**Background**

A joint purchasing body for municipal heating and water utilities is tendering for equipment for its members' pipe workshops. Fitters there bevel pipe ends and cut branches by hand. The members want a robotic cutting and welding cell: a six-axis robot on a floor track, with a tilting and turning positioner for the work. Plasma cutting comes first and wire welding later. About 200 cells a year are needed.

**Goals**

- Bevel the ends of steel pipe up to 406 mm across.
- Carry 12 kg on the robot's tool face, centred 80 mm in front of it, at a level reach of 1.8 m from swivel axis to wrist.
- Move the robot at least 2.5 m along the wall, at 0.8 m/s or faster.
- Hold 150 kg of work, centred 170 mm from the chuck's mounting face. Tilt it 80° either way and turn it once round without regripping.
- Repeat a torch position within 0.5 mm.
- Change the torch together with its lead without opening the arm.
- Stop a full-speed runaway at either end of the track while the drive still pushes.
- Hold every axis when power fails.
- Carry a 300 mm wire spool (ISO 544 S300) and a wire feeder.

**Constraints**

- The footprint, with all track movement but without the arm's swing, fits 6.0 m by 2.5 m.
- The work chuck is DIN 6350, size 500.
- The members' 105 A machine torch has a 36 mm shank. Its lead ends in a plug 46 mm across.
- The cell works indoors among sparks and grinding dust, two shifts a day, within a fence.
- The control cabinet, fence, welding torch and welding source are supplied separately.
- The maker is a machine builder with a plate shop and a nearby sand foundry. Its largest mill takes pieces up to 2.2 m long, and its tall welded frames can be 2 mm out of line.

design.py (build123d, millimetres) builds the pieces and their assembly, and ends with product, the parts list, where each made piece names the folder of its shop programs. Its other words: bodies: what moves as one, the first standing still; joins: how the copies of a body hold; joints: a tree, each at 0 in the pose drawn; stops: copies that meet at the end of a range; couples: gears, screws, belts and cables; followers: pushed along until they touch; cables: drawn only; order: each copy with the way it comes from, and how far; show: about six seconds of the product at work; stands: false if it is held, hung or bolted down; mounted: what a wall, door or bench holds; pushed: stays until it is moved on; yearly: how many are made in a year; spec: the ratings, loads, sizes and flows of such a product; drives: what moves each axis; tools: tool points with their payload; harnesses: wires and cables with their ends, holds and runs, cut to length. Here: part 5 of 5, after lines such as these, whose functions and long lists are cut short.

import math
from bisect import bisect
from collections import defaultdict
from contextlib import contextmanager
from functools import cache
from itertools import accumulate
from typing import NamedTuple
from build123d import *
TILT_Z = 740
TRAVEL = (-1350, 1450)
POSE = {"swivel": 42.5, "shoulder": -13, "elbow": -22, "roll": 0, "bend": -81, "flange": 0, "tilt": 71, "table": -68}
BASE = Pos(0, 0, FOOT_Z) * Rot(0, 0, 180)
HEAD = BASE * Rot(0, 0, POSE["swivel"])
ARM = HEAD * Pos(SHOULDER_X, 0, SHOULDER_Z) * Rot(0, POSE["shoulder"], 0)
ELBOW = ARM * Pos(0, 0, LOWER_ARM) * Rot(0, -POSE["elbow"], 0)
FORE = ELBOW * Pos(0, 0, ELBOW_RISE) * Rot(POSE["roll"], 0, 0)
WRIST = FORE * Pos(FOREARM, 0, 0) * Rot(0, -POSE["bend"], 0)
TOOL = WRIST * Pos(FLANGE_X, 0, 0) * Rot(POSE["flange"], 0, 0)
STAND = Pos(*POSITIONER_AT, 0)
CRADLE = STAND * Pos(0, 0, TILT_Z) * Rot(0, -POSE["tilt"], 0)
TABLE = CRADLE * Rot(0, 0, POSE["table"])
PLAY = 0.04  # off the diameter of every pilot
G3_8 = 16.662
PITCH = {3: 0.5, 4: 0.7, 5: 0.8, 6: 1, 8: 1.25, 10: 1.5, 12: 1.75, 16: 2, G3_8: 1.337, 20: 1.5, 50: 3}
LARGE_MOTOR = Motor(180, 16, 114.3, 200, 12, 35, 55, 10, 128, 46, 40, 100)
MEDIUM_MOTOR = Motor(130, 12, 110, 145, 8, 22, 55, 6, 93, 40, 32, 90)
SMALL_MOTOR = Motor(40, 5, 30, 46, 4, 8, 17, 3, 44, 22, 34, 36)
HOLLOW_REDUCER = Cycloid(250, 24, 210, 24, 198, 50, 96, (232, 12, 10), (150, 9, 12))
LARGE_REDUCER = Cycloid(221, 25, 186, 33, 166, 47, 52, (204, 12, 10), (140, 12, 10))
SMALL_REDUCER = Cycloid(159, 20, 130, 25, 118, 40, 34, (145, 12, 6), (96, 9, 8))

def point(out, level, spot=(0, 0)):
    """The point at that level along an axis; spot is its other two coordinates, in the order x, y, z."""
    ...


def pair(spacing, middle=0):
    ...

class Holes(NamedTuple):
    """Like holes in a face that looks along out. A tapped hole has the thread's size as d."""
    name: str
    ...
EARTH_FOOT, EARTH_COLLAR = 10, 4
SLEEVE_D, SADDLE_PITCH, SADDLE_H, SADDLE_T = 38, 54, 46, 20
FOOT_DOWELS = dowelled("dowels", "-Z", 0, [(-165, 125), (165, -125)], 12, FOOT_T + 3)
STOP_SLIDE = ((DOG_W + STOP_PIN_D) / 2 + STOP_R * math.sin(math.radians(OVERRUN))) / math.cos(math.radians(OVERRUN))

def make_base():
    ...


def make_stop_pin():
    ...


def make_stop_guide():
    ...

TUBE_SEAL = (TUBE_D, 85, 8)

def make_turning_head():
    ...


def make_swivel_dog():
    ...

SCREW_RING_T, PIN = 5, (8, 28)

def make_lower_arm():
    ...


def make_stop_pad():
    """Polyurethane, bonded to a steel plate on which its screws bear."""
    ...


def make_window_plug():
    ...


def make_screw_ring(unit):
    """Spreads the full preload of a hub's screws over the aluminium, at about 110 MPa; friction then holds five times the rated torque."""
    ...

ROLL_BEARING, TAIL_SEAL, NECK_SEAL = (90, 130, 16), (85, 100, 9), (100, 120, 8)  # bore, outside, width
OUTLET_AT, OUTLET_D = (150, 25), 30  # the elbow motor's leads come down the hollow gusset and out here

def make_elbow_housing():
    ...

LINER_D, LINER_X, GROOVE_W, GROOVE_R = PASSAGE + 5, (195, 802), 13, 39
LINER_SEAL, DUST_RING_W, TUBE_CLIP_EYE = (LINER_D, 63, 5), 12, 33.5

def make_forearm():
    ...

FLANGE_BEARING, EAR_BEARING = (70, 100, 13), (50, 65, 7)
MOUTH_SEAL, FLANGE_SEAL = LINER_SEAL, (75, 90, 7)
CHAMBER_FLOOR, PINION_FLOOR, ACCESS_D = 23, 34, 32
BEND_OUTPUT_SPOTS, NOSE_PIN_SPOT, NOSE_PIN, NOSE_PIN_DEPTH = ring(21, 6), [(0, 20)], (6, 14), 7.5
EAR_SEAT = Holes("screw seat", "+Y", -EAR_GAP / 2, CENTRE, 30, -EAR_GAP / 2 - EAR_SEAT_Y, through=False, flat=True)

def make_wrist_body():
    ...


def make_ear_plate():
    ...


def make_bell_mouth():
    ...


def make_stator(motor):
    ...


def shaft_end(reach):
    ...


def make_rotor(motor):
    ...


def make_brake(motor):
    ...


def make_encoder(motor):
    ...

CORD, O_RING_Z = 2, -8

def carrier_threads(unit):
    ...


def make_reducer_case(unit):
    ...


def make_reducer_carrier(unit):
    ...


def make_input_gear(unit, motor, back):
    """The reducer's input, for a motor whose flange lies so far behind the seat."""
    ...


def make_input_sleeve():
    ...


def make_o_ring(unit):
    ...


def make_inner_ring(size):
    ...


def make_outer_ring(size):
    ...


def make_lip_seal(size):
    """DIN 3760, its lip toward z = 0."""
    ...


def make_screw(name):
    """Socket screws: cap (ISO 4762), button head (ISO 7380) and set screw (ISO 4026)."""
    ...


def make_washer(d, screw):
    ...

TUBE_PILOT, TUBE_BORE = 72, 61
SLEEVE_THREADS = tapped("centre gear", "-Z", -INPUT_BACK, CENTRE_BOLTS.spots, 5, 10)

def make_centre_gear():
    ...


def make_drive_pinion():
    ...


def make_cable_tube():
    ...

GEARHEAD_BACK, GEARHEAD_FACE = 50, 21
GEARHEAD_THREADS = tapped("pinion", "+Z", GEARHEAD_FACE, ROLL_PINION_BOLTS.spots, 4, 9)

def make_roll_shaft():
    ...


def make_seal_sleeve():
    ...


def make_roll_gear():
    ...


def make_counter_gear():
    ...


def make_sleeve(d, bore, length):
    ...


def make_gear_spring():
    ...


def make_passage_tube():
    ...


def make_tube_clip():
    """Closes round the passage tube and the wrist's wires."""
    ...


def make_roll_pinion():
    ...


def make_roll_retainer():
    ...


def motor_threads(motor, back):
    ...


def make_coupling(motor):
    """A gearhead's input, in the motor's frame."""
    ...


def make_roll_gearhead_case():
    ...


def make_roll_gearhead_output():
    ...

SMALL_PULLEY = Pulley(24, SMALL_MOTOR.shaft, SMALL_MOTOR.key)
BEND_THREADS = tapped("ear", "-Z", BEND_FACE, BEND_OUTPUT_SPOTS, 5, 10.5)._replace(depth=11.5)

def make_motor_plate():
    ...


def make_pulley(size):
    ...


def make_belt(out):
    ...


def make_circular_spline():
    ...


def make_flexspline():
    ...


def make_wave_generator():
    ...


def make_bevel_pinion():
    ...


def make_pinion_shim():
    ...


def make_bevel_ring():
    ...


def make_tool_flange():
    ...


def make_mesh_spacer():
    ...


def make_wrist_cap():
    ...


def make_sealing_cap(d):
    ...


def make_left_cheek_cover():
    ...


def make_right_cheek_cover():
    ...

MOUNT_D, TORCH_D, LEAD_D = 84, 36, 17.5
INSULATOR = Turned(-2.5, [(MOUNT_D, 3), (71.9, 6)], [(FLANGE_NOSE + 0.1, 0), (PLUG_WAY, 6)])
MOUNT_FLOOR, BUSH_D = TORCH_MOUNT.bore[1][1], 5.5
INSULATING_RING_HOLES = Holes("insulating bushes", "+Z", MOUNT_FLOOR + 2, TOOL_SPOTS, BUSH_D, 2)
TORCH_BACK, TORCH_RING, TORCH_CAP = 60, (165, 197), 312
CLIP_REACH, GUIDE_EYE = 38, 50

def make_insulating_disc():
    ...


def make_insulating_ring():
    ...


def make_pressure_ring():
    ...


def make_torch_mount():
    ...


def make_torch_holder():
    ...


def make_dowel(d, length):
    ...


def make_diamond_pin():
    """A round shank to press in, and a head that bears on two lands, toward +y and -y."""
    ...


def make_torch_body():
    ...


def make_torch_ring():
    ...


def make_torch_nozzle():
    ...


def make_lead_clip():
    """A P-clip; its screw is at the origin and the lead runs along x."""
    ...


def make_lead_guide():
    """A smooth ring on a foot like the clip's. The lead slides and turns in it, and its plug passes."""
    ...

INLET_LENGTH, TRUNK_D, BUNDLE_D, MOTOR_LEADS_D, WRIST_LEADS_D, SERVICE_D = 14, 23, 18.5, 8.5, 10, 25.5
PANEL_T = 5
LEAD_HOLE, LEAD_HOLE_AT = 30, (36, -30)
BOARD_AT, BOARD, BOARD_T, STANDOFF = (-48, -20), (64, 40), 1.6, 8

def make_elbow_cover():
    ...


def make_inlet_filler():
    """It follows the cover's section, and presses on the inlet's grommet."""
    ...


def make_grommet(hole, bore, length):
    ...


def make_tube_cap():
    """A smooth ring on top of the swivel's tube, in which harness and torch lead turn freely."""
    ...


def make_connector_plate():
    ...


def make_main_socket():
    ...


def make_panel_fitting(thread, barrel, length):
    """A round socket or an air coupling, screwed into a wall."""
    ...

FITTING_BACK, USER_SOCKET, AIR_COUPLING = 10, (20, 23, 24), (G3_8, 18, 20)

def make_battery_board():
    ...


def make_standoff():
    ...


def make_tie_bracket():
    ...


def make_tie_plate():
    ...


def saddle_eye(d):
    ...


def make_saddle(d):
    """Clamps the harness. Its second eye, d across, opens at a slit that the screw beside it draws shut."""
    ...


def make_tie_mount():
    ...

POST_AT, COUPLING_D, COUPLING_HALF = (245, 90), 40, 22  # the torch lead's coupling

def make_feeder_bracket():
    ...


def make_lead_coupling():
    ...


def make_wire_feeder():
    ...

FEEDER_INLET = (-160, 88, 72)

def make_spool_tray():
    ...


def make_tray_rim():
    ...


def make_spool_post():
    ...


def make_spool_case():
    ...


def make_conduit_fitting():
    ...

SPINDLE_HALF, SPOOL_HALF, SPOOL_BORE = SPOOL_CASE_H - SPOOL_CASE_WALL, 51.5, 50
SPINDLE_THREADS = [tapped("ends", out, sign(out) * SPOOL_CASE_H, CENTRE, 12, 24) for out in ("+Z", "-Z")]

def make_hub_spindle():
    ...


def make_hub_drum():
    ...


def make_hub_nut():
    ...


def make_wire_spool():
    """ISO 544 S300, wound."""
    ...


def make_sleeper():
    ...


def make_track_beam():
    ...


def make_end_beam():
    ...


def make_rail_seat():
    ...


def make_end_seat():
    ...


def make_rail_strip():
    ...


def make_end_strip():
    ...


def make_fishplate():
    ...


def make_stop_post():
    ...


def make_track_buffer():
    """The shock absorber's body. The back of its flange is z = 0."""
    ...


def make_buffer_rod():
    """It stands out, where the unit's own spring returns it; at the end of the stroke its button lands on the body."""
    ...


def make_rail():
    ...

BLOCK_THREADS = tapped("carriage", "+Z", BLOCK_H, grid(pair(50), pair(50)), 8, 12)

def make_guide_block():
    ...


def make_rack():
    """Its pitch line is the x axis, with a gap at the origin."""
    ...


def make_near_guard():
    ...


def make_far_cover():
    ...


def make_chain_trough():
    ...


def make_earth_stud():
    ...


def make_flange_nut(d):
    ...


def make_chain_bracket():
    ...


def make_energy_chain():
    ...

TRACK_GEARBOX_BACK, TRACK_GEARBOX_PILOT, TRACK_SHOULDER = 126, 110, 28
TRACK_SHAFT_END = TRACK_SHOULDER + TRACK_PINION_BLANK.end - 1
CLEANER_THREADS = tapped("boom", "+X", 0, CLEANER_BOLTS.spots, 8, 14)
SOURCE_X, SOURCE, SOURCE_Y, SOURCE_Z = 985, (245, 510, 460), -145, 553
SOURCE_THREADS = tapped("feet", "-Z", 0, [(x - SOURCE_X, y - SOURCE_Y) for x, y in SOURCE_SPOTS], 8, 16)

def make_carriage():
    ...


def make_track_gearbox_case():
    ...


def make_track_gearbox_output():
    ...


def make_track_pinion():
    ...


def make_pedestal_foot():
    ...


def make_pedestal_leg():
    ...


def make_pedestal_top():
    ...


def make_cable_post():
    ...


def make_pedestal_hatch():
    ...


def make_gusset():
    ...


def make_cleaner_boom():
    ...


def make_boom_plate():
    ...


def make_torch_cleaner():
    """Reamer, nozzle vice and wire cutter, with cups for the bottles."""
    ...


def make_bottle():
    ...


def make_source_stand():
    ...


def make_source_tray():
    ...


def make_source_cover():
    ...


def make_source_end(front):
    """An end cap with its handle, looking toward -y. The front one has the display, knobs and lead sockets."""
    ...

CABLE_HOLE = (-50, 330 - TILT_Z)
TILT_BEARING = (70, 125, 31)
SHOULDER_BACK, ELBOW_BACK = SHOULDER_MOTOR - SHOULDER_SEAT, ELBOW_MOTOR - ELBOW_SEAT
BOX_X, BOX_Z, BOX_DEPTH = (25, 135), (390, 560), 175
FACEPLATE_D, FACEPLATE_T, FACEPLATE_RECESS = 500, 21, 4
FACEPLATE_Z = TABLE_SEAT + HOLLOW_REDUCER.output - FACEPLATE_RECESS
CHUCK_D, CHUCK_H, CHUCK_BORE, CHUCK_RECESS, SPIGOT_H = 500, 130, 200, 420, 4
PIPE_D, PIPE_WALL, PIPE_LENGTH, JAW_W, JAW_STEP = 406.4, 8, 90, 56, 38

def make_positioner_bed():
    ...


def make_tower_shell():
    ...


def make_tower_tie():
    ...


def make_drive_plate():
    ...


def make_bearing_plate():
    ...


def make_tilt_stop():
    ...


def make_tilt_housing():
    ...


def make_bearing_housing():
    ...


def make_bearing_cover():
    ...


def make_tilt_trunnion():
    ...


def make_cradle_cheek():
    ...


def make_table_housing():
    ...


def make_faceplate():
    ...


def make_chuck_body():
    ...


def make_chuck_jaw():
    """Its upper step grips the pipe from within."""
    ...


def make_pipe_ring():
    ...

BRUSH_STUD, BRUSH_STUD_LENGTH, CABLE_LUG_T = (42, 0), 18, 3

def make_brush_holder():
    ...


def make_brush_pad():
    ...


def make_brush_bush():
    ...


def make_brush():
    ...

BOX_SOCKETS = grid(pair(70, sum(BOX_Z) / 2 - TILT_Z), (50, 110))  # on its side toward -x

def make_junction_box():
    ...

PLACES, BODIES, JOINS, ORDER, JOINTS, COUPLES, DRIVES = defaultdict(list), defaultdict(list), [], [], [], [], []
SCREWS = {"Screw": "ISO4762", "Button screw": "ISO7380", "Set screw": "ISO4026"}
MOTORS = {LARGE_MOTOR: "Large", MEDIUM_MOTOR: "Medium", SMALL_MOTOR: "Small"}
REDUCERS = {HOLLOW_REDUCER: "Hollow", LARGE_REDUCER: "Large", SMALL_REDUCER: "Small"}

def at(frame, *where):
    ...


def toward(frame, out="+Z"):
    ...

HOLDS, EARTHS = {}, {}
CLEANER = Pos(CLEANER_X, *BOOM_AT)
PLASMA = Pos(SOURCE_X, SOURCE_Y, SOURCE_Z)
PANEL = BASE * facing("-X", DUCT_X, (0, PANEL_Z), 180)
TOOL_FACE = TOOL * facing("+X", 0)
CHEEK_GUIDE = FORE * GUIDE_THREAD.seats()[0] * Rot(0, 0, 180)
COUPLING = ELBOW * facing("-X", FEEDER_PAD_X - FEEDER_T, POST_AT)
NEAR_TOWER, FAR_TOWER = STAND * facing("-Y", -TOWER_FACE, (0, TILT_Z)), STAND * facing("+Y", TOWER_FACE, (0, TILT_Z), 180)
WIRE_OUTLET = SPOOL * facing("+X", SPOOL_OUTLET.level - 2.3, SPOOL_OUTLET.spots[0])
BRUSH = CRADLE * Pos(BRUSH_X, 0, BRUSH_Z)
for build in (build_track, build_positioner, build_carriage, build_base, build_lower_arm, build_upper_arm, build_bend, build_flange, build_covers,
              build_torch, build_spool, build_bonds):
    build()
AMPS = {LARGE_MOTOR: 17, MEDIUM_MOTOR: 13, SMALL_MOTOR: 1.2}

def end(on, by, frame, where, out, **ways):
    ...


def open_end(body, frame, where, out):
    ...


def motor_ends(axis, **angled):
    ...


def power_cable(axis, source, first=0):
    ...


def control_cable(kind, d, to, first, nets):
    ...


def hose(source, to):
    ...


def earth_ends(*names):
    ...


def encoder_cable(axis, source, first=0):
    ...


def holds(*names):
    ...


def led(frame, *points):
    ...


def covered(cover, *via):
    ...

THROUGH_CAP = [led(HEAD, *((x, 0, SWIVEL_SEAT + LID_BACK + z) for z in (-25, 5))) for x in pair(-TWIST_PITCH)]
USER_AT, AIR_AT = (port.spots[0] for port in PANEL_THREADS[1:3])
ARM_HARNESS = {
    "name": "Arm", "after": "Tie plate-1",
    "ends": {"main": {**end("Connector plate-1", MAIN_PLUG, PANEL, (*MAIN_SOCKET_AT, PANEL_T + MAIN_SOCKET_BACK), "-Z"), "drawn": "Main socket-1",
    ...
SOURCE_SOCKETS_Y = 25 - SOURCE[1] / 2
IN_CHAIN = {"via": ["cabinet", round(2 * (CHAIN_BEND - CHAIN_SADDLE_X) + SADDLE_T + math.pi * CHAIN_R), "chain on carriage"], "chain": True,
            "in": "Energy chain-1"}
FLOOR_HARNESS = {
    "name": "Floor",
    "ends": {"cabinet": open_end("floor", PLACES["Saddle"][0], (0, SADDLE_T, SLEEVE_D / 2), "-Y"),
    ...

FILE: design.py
SERVICE_HARNESS = {
    "name": "Service", "after": "Conduit fitting-1",
    "ends": {"cabinet": open_end("floor", PLACES["Saddle"][0], point("+Y", SADDLE_T, saddle_eye(SERVICE_D)), "-Y"),
             "source control": end("Source back-1", "M23 6", PLASMA, (80, SOURCE[1] / 2, 300), "+Y"),
             "source air": end("Source back-1", "fitting", PLASMA, (40, SOURCE[1] / 2, 230), "+Y"),
             "cleaner control": end("Torch cleaner-1", "M12 5", CLEANER, (0, 48, -60), "+X"),
             "cleaner air": end("Torch cleaner-1", "fitting", CLEANER, (0, 48, -90), "+X"),
             "user": end("User socket-1", "M23 17", PANEL, (*USER_AT, PANEL_T + USER_SOCKET[2]), "+Z"),
             "arm air": end("Air coupling-1", "fitting", PANEL, (*AIR_AT, PANEL_T + AIR_COUPLING[2]), "+Z"),
             "track encoder": motor_ends("track")["track encoder"], **earth_ends("carriage", "base")},
    "holds": {**{name: HOLDS[f"service at {name}"] for name in ("chain on carriage", "deck")}, **holds("leg", "second leg"),
              "rise": {"at": [500, 220, 570], "along": [-0.6, -0.6, 0.5]}},
    "runs": [IN_CHAIN, covered("ties", "chain on carriage", 555, [1130, 205, 345], "deck"),
             ["deck", 395, [720, 225, 360], "track encoder"], ["deck", 175, "carriage earth"],
             ["deck", 795, [770, 270, 380], [980, 220, 700], "source air"], ["deck", 935, [760, 290, 380], [1000, 290, 740], "source control"],
             covered("ties", "deck", 565, [700, 280, 320], "rise"), ["rise", 290, "arm air"], ["rise", 400, [450, 0, 620], "user"], ["rise", 375, "base earth"],
             covered("ties", "deck", 775, [620, 270, 260], [400, 268, 330], "leg", 262, "second leg"),
             ["second leg", 415, "cleaner control"], ["second leg", 445, "cleaner air"]],
    "wires": [["PE", f"cabinet.{pin}", f"{name} earth.1", "6 mm2 green-yellow flex"] for pin, name in enumerate(("carriage", "base"), 18)],
    "cables": [encoder_cable("track", "cabinet"),
               control_cable("6x0.5 screened chain cable", 8.5, "source control", 6, ("START+", "START-", "TRANSFER+", "TRANSFER-", "DIVIDER+", "DIVIDER-")),
               control_cable("5x0.34 chain cable", 5.5, "cleaner control", 12, ("cleaner 24V", "REAM", "cleaner 0V", "VICE OPEN", "CUT")),
               {"kind": "user chain cable, ready-made", "d": 9, "from": "cabinet", "to": "user", "amps": 0.3},
               *(hose("cabinet", f"{to} air") for to in ("source", "cleaner", "arm"))],
}
BOX_PLUGS = ("tilt encoder", "tilt power", "table encoder", "table power")
POSITIONER_HARNESS = {
    "name": "Positioner",
    "ends": {**{f"box {name}": {**end("Junction box-1", "M23 6" if "power" in name else "M12 8", NEAR_TOWER, (BOX_X[0] - 10, *spot), "-X"),
                               "keyed": "coding pins and labels"} for name, spot in zip(BOX_PLUGS, BOX_SOCKETS)},
             **motor_ends("tilt"), **{name: {**plug, "exit": toward(CRADLE * Rot(50, 0, 0), "-Y")} for name, plug in motor_ends("table", exit="-Y").items()},
             "brush": end("Brush holder-1", "ring M10", BRUSH, (*BRUSH_STUD, 0), "-Y", row="-Z"),
             "return": open_end("floor", STAND, (-20, -560, 30), "+Y")},
    "holds": holds("cradle", "far tower", "near tower"),
    "runs": [["table power", 205, "cradle"], ["table encoder", 220, "cradle"],
             covered("sleeve", "brush", 540, *led(CRADLE, (220, -130, 20), (90, -140, -150)), "cradle"),
             ["cradle", 580, *led(CRADLE, (0, -135, -30), (0, -200, 0), (0, -320, 0)), *led(NEAR_TOWER, (-70, -60, 120)), "near tower"],
             ["cradle", 1120, *led(CRADLE, (10, -135, -30), (10, -200, 8), (10, -330, 8)), *led(STAND, (-10, -410, 560)), "return"],
             ["near tower", 925, *led(NEAR_TOWER, (-90, -360, 60), (*CABLE_HOLE, -20), (*CABLE_HOLE, -420)), at(FAR_TOWER, 50, -360, 50), "far tower"],
             ["far tower", 405, "tilt power"], ["far tower", 345, "tilt encoder"],
             *(["near tower", length, f"box {name}"] for name, length in zip(BOX_PLUGS, (170, 210, 125, 200)))],
    "wires": [["WORK", "brush.1", "return.1", "50 mm2 orange flex", 105]],
    "cables": [cable(axis, f"box {axis} {plug}") for axis in ("tilt", "table") for cable, plug in ((power_cable, "power"), (encoder_cable, "encoder"))],
}


def torch_cores(source, to):
    cores = [*[("ARC", "10 mm2 black", 35)] * 3, ("PILOT", "1 mm2 red", 1), ("CAP1", "AWG20 blue", 0.05), ("CAP2", "AWG20 orange", 0.05)]
    return {"wires": [[net, f"{source}.{pin}", f"{to}.{pin}", f"{size} flex", current] for pin, (net, size, current) in enumerate(cores, 1)],
            "cables": [{"kind": "PU hose 8x6", "d": 8, "from": source, "to": to}]}


# The extension stays in the robot. Its central connectors carry current, signals and air
TORCH_EXTENSION = {
    "name": "Torch extension", "after": "Tie plate-1",
    "ends": {"coupling": {**end("Lead coupling-1", "M40 6", COUPLING, (0, 0, COUPLING_HALF), "+Z", exit="-Y"), "after": "Lead coupling-1"},
             "source": {**end("Source front-1", "M40 6", PLASMA, (-60, SOURCE_SOCKETS_Y, 285), "-Y", exit="-Z"), "fitted_in_place": True}},
    "holds": {"panel": {"by": "Lead grommet-1", "at": at(PANEL, *LEAD_HOLE_AT, 1), "along": toward(PANEL, "-Z")},
              **{name: HOLDS[f"lead at {name}"] for name in ("stand", "post", "ledge", "arm low", "arm high", "barrel")}},
    "runs": [covered("sleeve", "source", 495, [890, -400, 520], "stand", 775, [760, -60, 500], [450, 30, 630], "panel",
                     735, *led(BASE, (-130, -40, 30), (-85, -65, -40), (-50, -115, -310), (-30, -60, -375)), "post",
                     870, at(BASE, -12, -5, 120), *THROUGH_CAP[1], *led(HEAD, (-25, -30, 345), (-50, -130, 305)), "ledge",
                     685, *led(HEAD, (-90, -300, 400), (-110, -285, 600)), "arm low", 122, "arm high",
                     885, *led(ARM, (-110, -255, 720)), *led(ELBOW, (20, -240, 190)), "barrel",
                     1080, *led(ELBOW, (350, -236, 330), (200, -150, 450), (-110, 100, 350)), "coupling")],
    **torch_cores("source", "coupling"),
}
# The torch comes off with its own lead. This is gripped only at its ends, so that its whole length takes up the turns of flange and forearm.
TORCH_HARNESS = {
    "name": "Torch lead", "after": "Lead coupling-1",
    "ends": {"torch": {**end("Torch body-1", "lead", TOOL_FACE, (0, 0, TORCH_BACK), "-Z"), "after": "Torch body-1"},
             "coupling": end("Lead coupling-1", "M40 6", COUPLING, (0, 0, -COUPLING_HALF), "-Z")},
    "runs": [covered("sleeve", "coupling", 1700, *led(ELBOW, (150, 230, 140), (500, 170, 280)),
                     *led(CHEEK_GUIDE, *((x, CLIP_REACH, GUIDE_EYE / 2 + 8) for x in (25, -25))),
                     *led(FORE, (960, 70, 140)), *led(WRIST, (-80, 0, 20), (0, 0, 0)), "torch")],
    **torch_cores("coupling", "torch"),
}
BOX_FEED = {
    "name": "Positioner feed",
    "ends": {"box": end("Junction box-1", "lead", NEAR_TOWER, (sum(BOX_X) / 2, BOX_Z[0] - TILT_Z, BOX_DEPTH / 2), "-Y"),
             "cabinet": open_end("floor", STAND, (sum(BOX_X) / 2, -620, 35), "+Y")},
    "runs": [["box", 540, "cabinet"]],
    "cables": [{"kind": "two-axis servo cable, ready-made", "d": 18, "from": "cabinet", "to": "box", "amps": AMPS[LARGE_MOTOR]}],
}
EARTH_WIRES = [{"name": f"{name.title()} earth", "after": EARTHS[name][0],
                "ends": {**earth_ends(name), "cabinet": open_end("floor", *way_out)},
                "runs": [[f"{name} earth", length, "cabinet"]], "wires": [["PE", "cabinet.1", f"{name} earth.1", "6 mm2 green-yellow"]]}
               for name, length, way_out in (("track", 102, (EARTHS["track"][1], (110, 0, -10), "-X")), ("positioner", 800, (STAND, (30, -620, 10), "+Y")))]
HARNESSES = [ARM_HARNESS, FLOOR_HARNESS, SERVICE_HARNESS, POSITIONER_HARNESS, BOX_FEED, TORCH_EXTENSION, TORCH_HARNESS, *EARTH_WIRES]
# The wire conduit bows back behind the arm and arches over into the feeder: about 1480 long, where its ends stand 1355 apart at most.
CORDS = [{"d": 9, "finish": "black plastic", "through": [
    ["head", at(WIRE_OUTLET, 0, 0, 36), toward(WIRE_OUTLET)],
    ["lower arm", at(ARM, -565, 300, 600), toward(ARM)],
    ["upper arm", at(ELBOW, -530, 190, -10), toward(ELBOW * Rot(20, 10, 0))],
    ["upper arm", at(ELBOW, -330, 90, 260), toward(ELBOW, "+X")],
    ["upper arm", at(ELBOW, *FEEDER_INLET), toward(ELBOW, "-Z")]]}]

# ================================================================ pieces
STEEL, GALVANISED, C45, GEAR_STEEL = "mild steel S235", "galvanised steel DX51D", "steel C45", "case-hardening steel 16MnCr5"
IRON, DUCTILE, CAST_ALUMINIUM, ALUMINIUM = "cast iron", "ductile iron", "aluminium A356", "aluminium 6061-T6"
LAMINATE = "phenolic laminate"
BLUE, DARK, BLACK, PLASTIC, RUBBER, ZINC = "#1c4fa0 paint", "#2a2d30 paint", "black paint", "black plastic", "black rubber", "zinc steel"


def made(material, finish, *names):
    return {name: {"folder": name.lower().replace(" ", "_"), "material": material, "finish": finish} for name in names}


def bought(what, material, finish, parts):
    """parts: for each piece of the unit its grams, then any threads in it or a finish of its own."""
    pieces = {}
    for name, (grams, *more) in parts.items():
        threads = [thread for extra in more if not isinstance(extra, str) for thread in (extra.threads() if isinstance(extra, Holes) else [extra])]
        pieces[name] = {"bought": what, "material": material, "finish": next((extra for extra in more if isinstance(extra, str)), finish),
                        "grams": grams, **({"threads": threads} if threads else {})}
    return pieces


def thread(d, start, end, male=True, about=(0, 0)):
    return {"male": male, "d": d, "pitch": PITCH[d], "from": [*about, start], "to": [*about, end]}

def servo(motor, rating, *grams):
    parts = {f"{MOTORS[motor]} {part}": [mass] for part, mass in zip(("stator", "rotor", "brake", "encoder"), grams)}
    parts[f"{MOTORS[motor]} rotor"] += ["steel", *[shaft_end(motor.reach)] * (motor.square > 60)]
    return bought(f"AC servo motor 200 V {rating} with 24 V brake and absolute encoder", "steel", BLACK, parts)


def reducer(unit, rating, case, carrier, gear):
    size = f"{REDUCERS[unit]} reducer"
    return {**bought(f"cycloidal reducer {rating} with main bearings and seal", "steel", "blackened steel",
                     {f"{size} case": [case], f"{size} carrier": [carrier, *carrier_threads(unit)], **gear}),
            **bought(f"O-ring NBR {unit.pilot - 4} x {CORD}", "rubber NBR", RUBBER, {f"{size} O-ring": [2]})}


def bearing(name, what, size, grams):
    return bought("{} {} x {} x {}".format(what, *size), "steel", "steel", {f"{name} inner ring": [grams / 2], f"{name} outer ring": [grams / 2]})


def seal(name, size):
    return bought("rotary shaft seal DIN 3760 NBR {} x {} x {}".format(*size), "rubber NBR", RUBBER, {name: [round(size[1] * size[2] / 20)]})


PIECES = {
    **made(IRON, BLUE, "Base", "Table housing"),
    **made(DUCTILE, BLUE, "Turning head"),
    **made(CAST_ALUMINIUM, BLUE, "Lower arm", "Elbow housing", "Elbow cover", "Forearm", "Wrist body"),
    **made(ALUMINIUM, BLUE, "Roll retainer", "Wrist cap", "Left cheek cover", "Right cheek cover", "Inlet filler"),
    **made(ALUMINIUM, "aluminium", "Passage tube"),
    **made(ALUMINIUM, BLACK, "Torch mount", "Torch holder", "Feeder bracket"),
    **made(ALUMINIUM, DARK, "Spool tray"),
    **made(GEAR_STEEL, "steel", "Centre gear", "Drive pinion", "Roll gear", "Counter gear", "Roll pinion", "Track pinion"),
    **made("spring steel", "steel", "Gear spring"),
    **made(C45, "blackened steel", "Cable tube", "Roll shaft", "Ear plate", "Mesh spacer", "Tilt trunnion", "Seal sleeve", "Stop pin",
           "Swivel dog", "Large screw ring", "Small screw ring"),
    **made(C45, "chrome", "Tool flange"),
    **made(C45, "steel", "Pinion shim"),
    **made("PA12", PLASTIC, "Bell mouth"),
    **made(STEEL, BLUE, "Pedestal foot", "Pedestal leg", "Pedestal top", "Gusset", "Cleaner boom", "Boom plate", "Connector plate", "Positioner bed",
           "Tower tie", "Tower shell", "Drive plate", "Bearing plate", "Tilt housing", "Bearing housing", "Bearing cover", "Cradle cheek",
           "Tilt stop", "Stop guide", "Cable post", "Pedestal hatch"),
    **made(STEEL, DARK, "Sleeper", "Track beam", "Rail seat", "Stop post", "Chain trough", "Chain bracket", "Carriage", "Source stand",
           "Source tray", "Tray rim", "Spool post", "End beam", "End seat", "Rail strip", "End strip", "Fishplate"),
    **made(STEEL, ZINC, "Motor plate", "Tie bracket", "Tie plate", "Pressure ring"),
    **made(STEEL, "steel", "Faceplate"),
    **made(GALVANISED, ZINC, "Near guard", "Far cover"),
    **made(LAMINATE, "#5a3a22 plastic", "Insulating disc", "Insulating ring", "Brush pad"),
    **made("ABS", PLASTIC, "Spool case"),
    **made("FR4", "green plastic", "Battery board"),
    **servo(LARGE_MOTOR, "2 kW 12 N m, to 4500 rpm,", 8000, 3200, 2600, 400),
    **servo(MEDIUM_MOTOR, "1.3 kW 8.3 N m, to 5000 rpm,", 4600, 1800, 1700, 300),
    **servo(SMALL_MOTOR, "150 W 0.48 N m, to 6000 rpm,", 380, 130, 200, 90),
    **reducer(HOLLOW_REDUCER, "hollow 980 N m 36.75:1", 4400, 13000, {"Hollow reducer input sleeve": [1500, SLEEVE_THREADS]}),
    **reducer(LARGE_REDUCER, "1225 N m 121:1", 5200, 8700, {"Large reducer input gear": [1200]}),
    **reducer(SMALL_REDUCER, "412 N m 126:1", 2200, 4100, {"Small reducer input gear": [700]}),
    **bought("strain wave reducer size 20 80:1 with output bearing", "steel", "steel",
             {"Circular spline": [260], "Flexspline": [240, BEND_THREADS], "Wave generator": [70]}),
    **bought("precision planetary gearbox 60 28:1, flange output, play under 1 arcmin", "steel", "steel",
             {"Roll gearhead case": [700, motor_threads(SMALL_MOTOR, GEARHEAD_BACK)], "Roll gearhead output": [350, GEARHEAD_THREADS],
              "Roll gearhead coupling": [30]}),
    **bought("strain wave reducer size 20 30:1 with output bearing", "steel", "steel",
             {"Flange circular spline": [260], "Flange flexspline": [240, BEND_THREADS], "Flange wave generator": [70]}),
    **bought("planetary gearbox 120 10:1", "steel", "steel",
             {"Track gearbox case": [7500, BLACK, motor_threads(MEDIUM_MOTOR, TRACK_GEARBOX_BACK)],
              "Track gearbox output": [2200, shaft_end(TRACK_SHAFT_END)], "Track gearbox coupling": [500]}),
    # The bevel pair comes from a gear cutter, lapped together.
    **bought("bevel pinion m1.5 z40, hardened and lapped", "steel", "steel", {"Bevel pinion": [130]}),
    **bought("bevel ring gear m1.5 z60, hardened and lapped", "steel", "steel", {"Bevel ring": [260]}),
    **bought("timing pulley HTD 5M z24", "aluminium", "aluminium", {"Small pulley": [32, SMALL_PULLEY.thread()]}),
    **bought("timing belt HTD 860-5M-9", "rubber", RUBBER, {"Bend belt": [30]}),
    **bought("timing belt HTD 1000-5M-9", "rubber", RUBBER, {"Flange belt": [35]}),
    **bearing("Roll bearing", "crossed roller bearing", ROLL_BEARING, 750),
    **bearing("Flange bearing", "crossed roller bearing", FLANGE_BEARING, 350),
    **bearing("Ear bearing", "sealed ball bearing 61810", EAR_BEARING, 52),
    **bearing("Tilt bearing", "sealed self-aligning ball bearing 2214", TILT_BEARING, 1500),
    **seal("Tube seal", TUBE_SEAL), **seal("Tail seal", TAIL_SEAL), **seal("Neck seal", NECK_SEAL),
    **seal("Mouth seal", MOUTH_SEAL), **seal("Flange seal", FLANGE_SEAL),
    **bought("sealing cap NBR 32 x 5", "rubber NBR", RUBBER, {"Sealing cap": [4]}),
    **bought("sealing cap NBR 30 x 5", "rubber NBR", RUBBER, {"Ear cap": [4]}),
    **bought("polyurethane buffer pad 60 x 40 x 15, 90 Shore A, on a steel plate", "TPU", RUBBER, {"Arm buffer": [85]}),
    **bought("blanking plug 56", "rubber NBR", RUBBER, {"Window plug": [14]}),
    **bought("hydraulic safety shock absorber, size 45, stroke 50, 1000 J, set for 900 kg at 1 m/s and 5 kN of drive, self-returning, with front flange",
             "steel", "blackened steel", {"Track buffer": [1650], "Buffer rod": [220, "steel"]}),
    **bought("wide washer 37 x 13.5 x 3", "steel", ZINC, {"Spool washer": [22]}),
    **bought("insulating sleeve M4 x 10", "PA6-GF30", PLASTIC, {"Insulating bush": [0.2]}),
    **bought("insulating shoulder bush M6, collar 20", "PPS-GF40", PLASTIC, {"Brush bush": [2]}),
    **bought("wide washer 20 x 6.6 x 3", "steel", ZINC, {"Brush washer": [7]}),
    **bought("wide washer 30 x 11 x 3, hardened", "steel", ZINC, {"Housing washer": [14]}),
    **bought("shaft end washer 28 x 6.6 x 3", "steel", ZINC, {"Small end washer": [14]}),
    **bought("shaft end washer 44 x 6.6 x 3", "steel", ZINC, {"Large end washer": [35]}),
    **bought("profile rail guide size 35", "steel", "steel", {"Rail": [28500], "Guide block": [1500, BLOCK_THREADS]}),
    **bought("gear rack m3, hardened", "steel", "steel", {"Rack": [24000]}),
    **bought("energy chain 110 x 39 R200", "PA6", PLASTIC, {"Energy chain": [4200]}),
    **bought("modular heavy-duty panel connector, size 24 B, 12 contacts 40 A 400 V, 60 contacts 5 A 250 V, two earth", "aluminium", "grey paint",
             {"Main socket": [380]}),
    **bought("panel socket M23, 17 contacts", "brass", "nickel", {"User socket": [60, thread(20, 0, -FITTING_BACK)]}),
    **bought("air coupling G3/8", "brass", "nickel", {"Air coupling": [45, thread(G3_8, 0, -FITTING_BACK)]}),
    **bought("split cable grommet 39 / 18", "rubber", RUBBER, {"Inlet grommet": [20]}),
    **bought("split cable grommet 30 / 17", "rubber", RUBBER, {"Lead grommet": [9]}),
    **bought("split cable grommet 30 / 8", "rubber", RUBBER, {"Outlet grommet": [11]}),
    **bought("split brush grommet 72 / 57", "rubber", RUBBER, {"Tube cap": [25]}),
    **bought("edge bush 61 / 57", "PA6", PLASTIC, {"Tube bush": [12]}),
    **bought("sealing ring 53.5 x 64.5 x 12", "rubber NBR", RUBBER, {"Dust ring": [11]}),
    **bought("twin conduit saddle clamp 38 and 17, hinged", "PA6", PLASTIC, {"Twin saddle": [26]}),
    **bought("twin conduit saddle clamp 38 and 25, hinged", "PA6", PLASTIC, {"Saddle": [30]}),
    **bought("twin pipe clip 55 and 10, hinged", "PA6", PLASTIC, {"Tube clip": [8]}),
    **bought("push-in fitting for wire conduit", "PA6", PLASTIC, {"Conduit fitting": [6]}),
    **bought("hexagon spacer M3 x 8, male and female", "brass", "brass",
             {"Standoff": [2, thread(3, 0, -PANEL_T), thread(3, STANDOFF, STANDOFF - 6, male=False)]}),
    **bought("earth stud M6 with collar", "brass", "brass", {"Earth stud": [9, thread(6, 0, -EARTH_FOOT), thread(6, EARTH_COLLAR, EARTH_COLLAR + 12)]}),
    **bought("toothed flange lock nut DIN 6923 M6", "steel", ZINC, {"Earth nut": [3, thread(6, 0, 6, male=False)]}),
    **bought("toothed flange lock nut DIN 6923 M10", "steel", ZINC, {"Brush nut": [11, thread(10, 0, 10, male=False)]}),
    **bought("heavy-duty cable tie mount 24 x 16 for an M6 screw", "PA6", PLASTIC, {"Tie mount": [3]}),
    **bought("P-clip 17", "steel", "blackened steel", {"Lead clip": [20]}),
    **bought("guide ring 50 for a torch lead", "PA6", PLASTIC, {"Lead guide": [16]}),
    **bought("panel coupling for plasma torch leads 125 A", "PA6-GF30", PLASTIC, {"Lead coupling": [140]}),
    **bought("plasma machine torch 105 A", "PA6-GF30", PLASTIC, {"Torch body": [700], "Torch ring": [110, "steel"], "Torch nozzle": [30, "copper"]}),
    **bought("plasma cutting source 400 V 105 A", "steel", PLASTIC,
             {"Source cover": [33000, "#6d7566 paint", SOURCE_THREADS], "Source front": [2500], "Source back": [2500]}),
    **bought("robot wire feeder, four rolls", "aluminium", BLACK, {"Wire feeder": [4200]}),
    **bought("torch cleaning station", "aluminium", "#3a3f3c paint", {"Torch cleaner": [11000, CLEANER_THREADS]}),
    **bought("bottle of anti-spatter fluid 0.3 l", "HDPE", "white plastic", {"Bottle": [330]}),
    **bought("spool hub with friction brake", "PA6", PLASTIC,
             {"Hub spindle": [800, "steel", *SPINDLE_THREADS], "Hub drum": [220, thread(SPOOL_BORE, SPOOL_HALF + 12, SPOOL_HALF - 4)]}),
    **bought("spool nut M50 x 3", "PA6", PLASTIC, {"Hub nut": [30, thread(SPOOL_BORE, SPOOL_HALF, SPOOL_HALF + 10, male=False)]}),
    **bought("welding wire on spool S300", "steel", "copper", {"Wire spool": [15700]}),
    **bought("welding current brush 400 A, spring loaded, with M10 stud", "brass", "brass",
             {"Brush holder": [260, thread(10, 0, -BRUSH_STUD_LENGTH, about=BRUSH_STUD)], "Brush": [70, "copper"]}),
    **bought("three-jaw scroll chuck DIN 6350 500", "steel", "steel", {"Chuck body": [125000], "Chuck jaw": [5500]}),
    **bought("junction box with four motor sockets", "aluminium", "#5a3a22 paint", {"Junction box": [1900]}),
    "Pipe ring": {"bought": "steel pipe 406.4 x 8", "material": "steel", "finish": "steel", "grams": 7070, "prop": True},
    "Dowel": {"bought": "ISO2338 4x10"}, "Pin": {"bought": "ISO2338 {}x{}".format(*PIN)}, "Foot dowel": {"bought": "ISO2338 12x30"},
    **bought(f"diamond locating pin {PIN[0]} p6 x {PIN[1]}, head {PIN[0] - PLAY}, hardened", "steel", "steel", {"Diamond pin": [8]}),
    "Nose pin": {"bought": "ISO2338 {}x{}".format(*NOSE_PIN)},
    **{name: {"bought": name.replace(kind, standard), "finish": "blackened steel"}
       for name in PLACES for kind, standard in SCREWS.items() if name.startswith(kind)},
}


def copies(name, piece):
    return [place * piece for place in PLACES[name]]


if __name__ == "__main__":
    assembly = Compound(children=[
        *copies("Sleeper", make_sleeper()),  # Sleeper
        *copies("Track beam", make_track_beam()),  # Track beam
        *copies("Rail seat", make_rail_seat()),  # Rail seat
        *copies("Rail strip", make_rail_strip()),  # Rail strip
        *copies("End beam", make_end_beam()),  # End beam
        *copies("End seat", make_end_seat()),  # End seat
        *copies("End strip", make_end_strip()),  # End strip
        *copies("Fishplate", make_fishplate()),  # Fishplate
        *copies("Stop post", make_stop_post()),  # Stop post
        *copies("Chain trough", make_chain_trough()),  # Chain trough
        *copies("Earth stud", make_earth_stud()),  # Earth stud
        *copies("Earth nut", make_flange_nut(6)),  # Earth nut
        *copies("Rail", make_rail()),  # Rail
        *copies("Guide block", make_guide_block()),  # Guide block
        *copies("Rack", make_rack()),  # Rack
        *copies("Pin", make_dowel(*PIN)),  # Pin
        *copies("Diamond pin", make_diamond_pin()),  # Diamond pin
        *copies("Positioner bed", make_positioner_bed()),  # Positioner bed
        *copies("Tower tie", make_tower_tie()),  # Tower tie
        *copies("Drive plate", make_drive_plate()),  # Drive plate
        *copies("Tower shell", make_tower_shell()),  # Tower shell
        *copies("Bearing plate", make_bearing_plate()),  # Bearing plate
        *copies("Tilt stop", make_tilt_stop()),  # Tilt stop
        *copies("Tilt housing", make_tilt_housing()),  # Tilt housing
        *copies("Large reducer case", make_reducer_case(LARGE_REDUCER)),  # Large reducer case
        *copies("Large reducer carrier", make_reducer_carrier(LARGE_REDUCER)),  # Large reducer carrier
        *copies("Large reducer input gear", make_input_gear(LARGE_REDUCER, LARGE_MOTOR, SHOULDER_BACK)),  # Large reducer input gear
        *copies("Large reducer O-ring", make_o_ring(LARGE_REDUCER)),  # Large reducer O-ring
        *copies("Large stator", make_stator(LARGE_MOTOR)),  # Large stator
        *copies("Large rotor", make_rotor(LARGE_MOTOR)),  # Large rotor
        *copies("Large brake", make_brake(LARGE_MOTOR)),  # Large brake
        *copies("Large encoder", make_encoder(LARGE_MOTOR)),  # Large encoder
        *copies("Cradle cheek", make_cradle_cheek()),  # Cradle cheek
        *copies("Bearing housing", make_bearing_housing()),  # Bearing housing
        *copies("Housing washer", make_washer(30, 10)),  # Housing washer
        *copies("Tilt trunnion", make_tilt_trunnion()),  # Tilt trunnion
        *copies("Tilt bearing inner ring", make_inner_ring(TILT_BEARING)),  # Tilt bearing inner ring
        *copies("Tilt bearing outer ring", make_outer_ring(TILT_BEARING)),  # Tilt bearing outer ring
        *copies("Bearing cover", make_bearing_cover()),  # Bearing cover
        *copies("Table housing", make_table_housing()),  # Table housing
        *copies("Tube seal", make_lip_seal(TUBE_SEAL)),  # Tube seal
        *copies("Hollow reducer case", make_reducer_case(HOLLOW_REDUCER)),  # Hollow reducer case
        *copies("Hollow reducer carrier", make_reducer_carrier(HOLLOW_REDUCER)),  # Hollow reducer carrier
        *copies("Hollow reducer input sleeve", make_input_sleeve()),  # Hollow reducer input sleeve
        *copies("Hollow reducer O-ring", make_o_ring(HOLLOW_REDUCER)),  # Hollow reducer O-ring
        *copies("Centre gear", make_centre_gear()),  # Centre gear
        *copies("Cable tube", make_cable_tube()),  # Cable tube
        *copies("Medium stator", make_stator(MEDIUM_MOTOR)),  # Medium stator
        *copies("Medium rotor", make_rotor(MEDIUM_MOTOR)),  # Medium rotor
        *copies("Medium brake", make_brake(MEDIUM_MOTOR)),  # Medium brake
        *copies("Medium encoder", make_encoder(MEDIUM_MOTOR)),  # Medium encoder
        *copies("Drive pinion", make_drive_pinion()),  # Drive pinion
        *copies("Small end washer", make_washer(28, 6)),  # Small end washer
        *copies("Brush holder", make_brush_holder()),  # Brush holder
        *copies("Brush", make_brush()),  # Brush
        *copies("Brush pad", make_brush_pad()),  # Brush pad
        *copies("Brush bush", make_brush_bush()),  # Brush bush
        *copies("Brush washer", make_washer(20, 6)),  # Brush washer
        *copies("Brush nut", make_flange_nut(10)),  # Brush nut
        *copies("Tie mount", make_tie_mount()),  # Tie mount
        *copies("Faceplate", make_faceplate()),  # Faceplate
        *copies("Chuck body", make_chuck_body()),  # Chuck body
        *copies("Chuck jaw", make_chuck_jaw()),  # Chuck jaw
        *copies("Pipe ring", make_pipe_ring()),  # Pipe ring
        *copies("Junction box", make_junction_box()),  # Junction box
        *copies("Carriage", make_carriage()),  # Carriage
        *copies("Track buffer", make_track_buffer()),  # Track buffer
        *copies("Buffer rod", make_buffer_rod()),  # Buffer rod
        *copies("Track gearbox case", make_track_gearbox_case()),  # Track gearbox case
        *copies("Track gearbox output", make_track_gearbox_output()),  # Track gearbox output
        *copies("Track gearbox coupling", make_coupling(MEDIUM_MOTOR)),  # Track gearbox coupling
        *copies("Track pinion", make_track_pinion()),  # Track pinion
        *copies("Large end washer", make_washer(44, 6)),  # Large end washer
        *copies("Pedestal foot", make_pedestal_foot()),  # Pedestal foot
        *copies("Pedestal leg", make_pedestal_leg()),  # Pedestal leg
        *copies("Gusset", make_gusset()),  # Gusset
        *copies("Pedestal top", make_pedestal_top()),  # Pedestal top
        *copies("Cable post", make_cable_post()),  # Cable post
        *copies("Pedestal hatch", make_pedestal_hatch()),  # Pedestal hatch
        *copies("Foot dowel", make_dowel(FOOT_DOWELS.d, 30)),  # Foot dowel
        *copies("Cleaner boom", make_cleaner_boom()),  # Cleaner boom
        *copies("Boom plate", make_boom_plate()),  # Boom plate
        *copies("Torch cleaner", make_torch_cleaner()),  # Torch cleaner
        *copies("Bottle", make_bottle()),  # Bottle
        *copies("Chain bracket", make_chain_bracket()),  # Chain bracket
        *copies("Energy chain", make_energy_chain()),  # Energy chain
        *copies("Saddle", make_saddle(SERVICE_D)),  # Saddle
        *copies("Source cover", make_source_cover()),  # Source cover
        *copies("Source front", make_source_end(front=True)),  # Source front
        *copies("Source back", make_source_end(front=False)),  # Source back
        *copies("Source tray", make_source_tray()),  # Source tray
        *copies("Source stand", make_source_stand()),  # Source stand
        *copies("Near guard", make_near_guard()),  # Near guard
        *copies("Far cover", make_far_cover()),  # Far cover
        *copies("Turning head", make_turning_head()),  # Turning head
        *copies("Base", make_base()),  # Base
        *copies("Stop pin", make_stop_pin()),  # Stop pin
        *copies("Stop guide", make_stop_guide()),  # Stop guide
        *copies("Swivel dog", make_swivel_dog()),  # Swivel dog
        *copies("Tube bush", make_grommet(TUBE_BORE, TUBE_BORE - 4, 20)),  # Tube bush
        *copies("Tube cap", make_tube_cap()),  # Tube cap
        *copies("Lower arm", make_lower_arm()),  # Lower arm
        *copies("Large screw ring", make_screw_ring(LARGE_REDUCER)),  # Large screw ring
        *copies("Small screw ring", make_screw_ring(SMALL_REDUCER)),  # Small screw ring
        *copies("Arm buffer", make_stop_pad()),  # Arm buffer
        *copies("Window plug", make_window_plug()),  # Window plug
        *copies("Elbow housing", make_elbow_housing()),  # Elbow housing
        *copies("Small reducer case", make_reducer_case(SMALL_REDUCER)),  # Small reducer case
        *copies("Small reducer carrier", make_reducer_carrier(SMALL_REDUCER)),  # Small reducer carrier
        *copies("Small reducer input gear", make_input_gear(SMALL_REDUCER, MEDIUM_MOTOR, ELBOW_BACK)),  # Small reducer input gear
        *copies("Small reducer O-ring", make_o_ring(SMALL_REDUCER)),  # Small reducer O-ring
        *copies("Tail seal", make_lip_seal(TAIL_SEAL)),  # Tail seal
        *copies("Roll gearhead case", make_roll_gearhead_case()),  # Roll gearhead case
        *copies("Roll gearhead output", make_roll_gearhead_output()),  # Roll gearhead output
        *copies("Roll gearhead coupling", make_coupling(SMALL_MOTOR)),  # Roll gearhead coupling
        *copies("Roll pinion", make_roll_pinion()),  # Roll pinion
        *copies("Small stator", make_stator(SMALL_MOTOR)),  # Small stator
        *copies("Small rotor", make_rotor(SMALL_MOTOR)),  # Small rotor
        *copies("Small brake", make_brake(SMALL_MOTOR)),  # Small brake
        *copies("Small encoder", make_encoder(SMALL_MOTOR)),  # Small encoder
        *copies("Roll shaft", make_roll_shaft()),  # Roll shaft
        *copies("Roll bearing inner ring", make_inner_ring(ROLL_BEARING)),  # Roll bearing inner ring
        *copies("Roll bearing outer ring", make_outer_ring(ROLL_BEARING)),  # Roll bearing outer ring
        *copies("Roll gear", make_roll_gear()),  # Roll gear
        *copies("Counter gear", make_counter_gear()),  # Counter gear
        *copies("Gear spring", make_gear_spring()),  # Gear spring
        *copies("Seal sleeve", make_seal_sleeve()),  # Seal sleeve
        *copies("Roll retainer", make_roll_retainer()),  # Roll retainer
        *copies("Neck seal", make_lip_seal(NECK_SEAL)),  # Neck seal
        *copies("Forearm", make_forearm()),  # Forearm
        *copies("Passage tube", make_passage_tube()),  # Passage tube
        *copies("Tube clip", make_tube_clip()),  # Tube clip
        *copies("Dust ring", make_sleeve(LINER_SEAL[1] + 1.5, LINER_D - 1.5, DUST_RING_W)),  # Dust ring
        *copies("Wrist body", make_wrist_body()),  # Wrist body
        *copies("Circular spline", make_circular_spline()),  # Circular spline
        *copies("Flexspline", make_flexspline()),  # Flexspline
        *copies("Wave generator", make_wave_generator()),  # Wave generator
        *copies("Nose pin", make_dowel(*NOSE_PIN)),  # Nose pin
        *copies("Ear plate", make_ear_plate()),  # Ear plate
        *copies("Ear cap", make_sealing_cap(EAR_SEAT.d)),  # Ear cap
        *copies("Sealing cap", make_sealing_cap(ACCESS_D)),  # Sealing cap
        *copies("Bell mouth", make_bell_mouth()),  # Bell mouth
        *copies("Small pulley", make_pulley(SMALL_PULLEY)),  # Small pulley
        *copies("Motor plate", make_motor_plate()),  # Motor plate
        *copies("Bend belt", make_belt("-Y")),  # Bend belt
        *copies("Ear bearing inner ring", make_inner_ring(EAR_BEARING)),  # Ear bearing inner ring
        *copies("Ear bearing outer ring", make_outer_ring(EAR_BEARING)),  # Ear bearing outer ring
        *copies("Bevel pinion", make_bevel_pinion()),  # Bevel pinion
        *copies("Pinion shim", make_pinion_shim()),  # Pinion shim
        *copies("Mouth seal", make_lip_seal(MOUTH_SEAL)),  # Mouth seal
        *copies("Tool flange", make_tool_flange()),  # Tool flange
        *copies("Flange bearing inner ring", make_inner_ring(FLANGE_BEARING)),  # Flange bearing inner ring
        *copies("Flange bearing outer ring", make_outer_ring(FLANGE_BEARING)),  # Flange bearing outer ring
        *copies("Mesh spacer", make_mesh_spacer()),  # Mesh spacer
        *copies("Bevel ring", make_bevel_ring()),  # Bevel ring
        *copies("Wrist cap", make_wrist_cap()),  # Wrist cap
        *copies("Flange seal", make_lip_seal(FLANGE_SEAL)),  # Flange seal
        *copies("Flange circular spline", make_circular_spline()),  # Flange circular spline
        *copies("Flange flexspline", make_flexspline()),  # Flange flexspline
        *copies("Flange wave generator", make_wave_generator()),  # Flange wave generator
        *copies("Flange belt", make_belt("+Y")),  # Flange belt
        *copies("Tie plate", make_tie_plate()),  # Tie plate
        *copies("Connector plate", make_connector_plate()),  # Connector plate
        *copies("Main socket", make_main_socket()),  # Main socket
        *copies("User socket", make_panel_fitting(*USER_SOCKET)),  # User socket
        *copies("Air coupling", make_panel_fitting(*AIR_COUPLING)),  # Air coupling
        *copies("Lead grommet", make_grommet(LEAD_HOLE + 0.6, LEAD_D, 2 * PANEL_T)),  # Lead grommet
        *copies("Standoff", make_standoff()),  # Standoff
        *copies("Battery board", make_battery_board()),  # Battery board
        *copies("Tie bracket", make_tie_bracket()),  # Tie bracket
        *copies("Twin saddle", make_saddle(LEAD_D)),  # Twin saddle
        *copies("Elbow cover", make_elbow_cover()),  # Elbow cover
        *copies("Inlet filler", make_inlet_filler()),  # Inlet filler
        *copies("Outlet grommet", make_grommet(OUTLET_D + 0.6, MOTOR_LEADS_D, 10)),  # Outlet grommet
        *copies("Inlet grommet", make_grommet(SLEEVE_D + 1, BUNDLE_D, INLET_LENGTH)),  # Inlet grommet
        *copies("Left cheek cover", make_left_cheek_cover()),  # Left cheek cover
        *copies("Right cheek cover", make_right_cheek_cover()),  # Right cheek cover
        *copies("Dowel", make_dowel(4, 10)),  # Dowel
        *copies("Insulating disc", make_insulating_disc()),  # Insulating disc
        *copies("Torch mount", make_torch_mount()),  # Torch mount
        *copies("Insulating ring", make_insulating_ring()),  # Insulating ring
        *copies("Pressure ring", make_pressure_ring()),  # Pressure ring
        *copies("Insulating bush", make_sleeve(BUSH_D - 0.1, 4.1, INSULATING_RING_HOLES.level - INSULATOR.end - 0.2)),  # Insulating bush
        *copies("Torch holder", make_torch_holder()),  # Torch holder
        *copies("Torch body", make_torch_body()),  # Torch body
        *copies("Torch ring", make_torch_ring()),  # Torch ring
        *copies("Torch nozzle", make_torch_nozzle()),  # Torch nozzle
        *copies("Feeder bracket", make_feeder_bracket()),  # Feeder bracket
        *copies("Wire feeder", make_wire_feeder()),  # Wire feeder
        *copies("Lead clip", make_lead_clip()),  # Lead clip
        *copies("Lead guide", make_lead_guide()),  # Lead guide
        *copies("Lead coupling", make_lead_coupling()),  # Lead coupling
        *copies("Spool tray", make_spool_tray()),  # Spool tray
        *copies("Tray rim", make_tray_rim()),  # Tray rim
        *copies("Spool post", make_spool_post()),  # Spool post
        *copies("Spool case", make_spool_case()),  # Spool case
        *copies("Conduit fitting", make_conduit_fitting()),  # Conduit fitting
        *copies("Hub spindle", make_hub_spindle()),  # Hub spindle
        *copies("Hub drum", make_hub_drum()),  # Hub drum
        *copies("Wire spool", make_wire_spool()),  # Wire spool
        *copies("Hub nut", make_hub_nut()),  # Hub nut
        *copies("Spool washer", make_washer(37, 12)),  # Spool washer
        *copies("Button screw M4x10", make_screw("ISO7380 M4x10")),  # Button screw M4x10
        *copies("Button screw M6x8", make_screw("ISO7380 M6x8")),  # Button screw M6x8
        *copies("Button screw M6x10", make_screw("ISO7380 M6x10")),  # Button screw M6x10
        *copies("Button screw M6x12", make_screw("ISO7380 M6x12")),  # Button screw M6x12
        *copies("Button screw M10x20", make_screw("ISO7380 M10x20")),  # Button screw M10x20
        *copies("Screw M3x6", make_screw("ISO4762 M3x6")),  # Screw M3x6
        *copies("Screw M3x12", make_screw("ISO4762 M3x12")),  # Screw M3x12
        *copies("Screw M4x6", make_screw("ISO4762 M4x6")),  # Screw M4x6
        *copies("Screw M4x8", make_screw("ISO4762 M4x8")),  # Screw M4x8
        *copies("Screw M4x10", make_screw("ISO4762 M4x10")),  # Screw M4x10
        *copies("Screw M4x12", make_screw("ISO4762 M4x12")),  # Screw M4x12
        *copies("Screw M4x20", make_screw("ISO4762 M4x20")),  # Screw M4x20
        *copies("Screw M4x25", make_screw("ISO4762 M4x25")),  # Screw M4x25
        *copies("Screw M4x30", make_screw("ISO4762 M4x30")),  # Screw M4x30
        *copies("Screw M5x16", make_screw("ISO4762 M5x16")),  # Screw M5x16
        *copies("Screw M5x20", make_screw("ISO4762 M5x20")),  # Screw M5x20
        *copies("Screw M6x12", make_screw("ISO4762 M6x12")),  # Screw M6x12
        *copies("Screw M6x16", make_screw("ISO4762 M6x16")),  # Screw M6x16
        *copies("Screw M6x25", make_screw("ISO4762 M6x25")),  # Screw M6x25
        *copies("Screw M6x30", make_screw("ISO4762 M6x30")),  # Screw M6x30
        *copies("Screw M6x35", make_screw("ISO4762 M6x35")),  # Screw M6x35
        *copies("Screw M6x90", make_screw("ISO4762 M6x90")),  # Screw M6x90
        *copies("Screw M8x10", make_screw("ISO4762 M8x10")),  # Screw M8x10
        *copies("Screw M8x20", make_screw("ISO4762 M8x20")),  # Screw M8x20
        *copies("Screw M8x25", make_screw("ISO4762 M8x25")),  # Screw M8x25
        *copies("Screw M8x30", make_screw("ISO4762 M8x30")),  # Screw M8x30
        *copies("Screw M8x40", make_screw("ISO4762 M8x40")),  # Screw M8x40
        *copies("Screw M10x20", make_screw("ISO4762 M10x20")),  # Screw M10x20
        *copies("Screw M10x25", make_screw("ISO4762 M10x25")),  # Screw M10x25
        *copies("Screw M10x30", make_screw("ISO4762 M10x30")),  # Screw M10x30
        *copies("Screw M10x35", make_screw("ISO4762 M10x35")),  # Screw M10x35
        *copies("Screw M10x40", make_screw("ISO4762 M10x40")),  # Screw M10x40
        *copies("Screw M10x45", make_screw("ISO4762 M10x45")),  # Screw M10x45
        *copies("Screw M12x20", make_screw("ISO4762 M12x20")),  # Screw M12x20
        *copies("Screw M12x25", make_screw("ISO4762 M12x25")),  # Screw M12x25
        *copies("Screw M12x35", make_screw("ISO4762 M12x35")),  # Screw M12x35
        *copies("Screw M12x40", make_screw("ISO4762 M12x40")),  # Screw M12x40
        *copies("Screw M12x45", make_screw("ISO4762 M12x45")),  # Screw M12x45
        *copies("Screw M16x35", make_screw("ISO4762 M16x35")),  # Screw M16x35
        *copies("Screw M16x40", make_screw("ISO4762 M16x40")),  # Screw M16x40
        *copies("Screw M16x120", make_screw("ISO4762 M16x120")),  # Screw M16x120
        *copies("Set screw M4x12", make_screw("ISO4026 M4x12")),  # Set screw M4x12
        *copies("Set screw M6x20", make_screw("ISO4026 M6x20")),  # Set screw M6x20
        *copies("Set screw M8x8", make_screw("ISO4026 M8x8")),  # Set screw M8x8
        *copies("Set screw M16x30", make_screw("ISO4026 M16x30")),  # Set screw M16x30
    ])

ABOVE_PIPE = {"track": 450, "swivel": 8.6, "shoulder": 45.2, "elbow": 30.2, "roll": 0, "bend": 15, "flange": 0, "tilt": 90 - POSE["tilt"]}
ON_PIPE = {"swivel": 3.2, "shoulder": 60.8, "elbow": 42.8, "roll": 21, "bend": -4.3, "flange": -45}

product = {
    "name": "Robot cutting and welding cell with track and positioner",
    "yearly": 200,
    "pieces": PIECES,
    "bodies": dict(BODIES),
    "joins": JOINS,
    "joints": JOINTS,
    # The stops of swivel, elbow and tilt lie OVERRUN beyond the controller's ranges.
    "stops": [*({"joint": "track", "at": limit, "between": ["Carriage-1", f"Buffer rod-{k}"]} for k, limit in enumerate(TRAVEL, 1)),
              *({"joint": "stop pin", "at": limit, "between": ["Stop pin-1", "Stop guide-1"]} for limit in pair(2 * STOP_SLIDE))],
    "followers": [{"joint": "stop pin", "between": ["Stop pin-1", "Swivel dog-1"], "pushed": True}],
    "couples": COUPLES,
    "drives": DRIVES,
    "tools": [{"on": "Tool flange-1", "at": at(TOOL, 0, 0, 0), "payload_kg": 12},
              {"on": "Chuck body-1", "at": at(TABLE, 0, 0, FACEPLATE_Z + FACEPLATE_T + CHUCK_H + JAW_STEP), "payload_kg": 150}],
    "harnesses": HARNESSES,
    "cables": CORDS,
    "order": ORDER,
    "show": [{"move": ABOVE_PIPE, "seconds": 1.4}, {"move": ON_PIPE, "seconds": 0.7}, {"move": {"table": 365}, "seconds": 5.3, "steady": True},
             {"move": ABOVE_PIPE, "seconds": 0.6}, {"move": dict.fromkeys(ABOVE_PIPE, 0), "seconds": 1.2}],
    "stands": False,
    "mounted": [*(f"Sleeper-{k + 1}" for k in range(len(PLACES["Sleeper"]))), "Positioner bed-1"],
    "spec": {"grams": 260000 + 1750000,
             "flows": [{"of": "air", "bar": 5, "bore": 4, **{mouth: at(place, 0, 0, 0) for mouth, place in zip(("in", "out"), PLACES["Air coupling"])}}]},
}
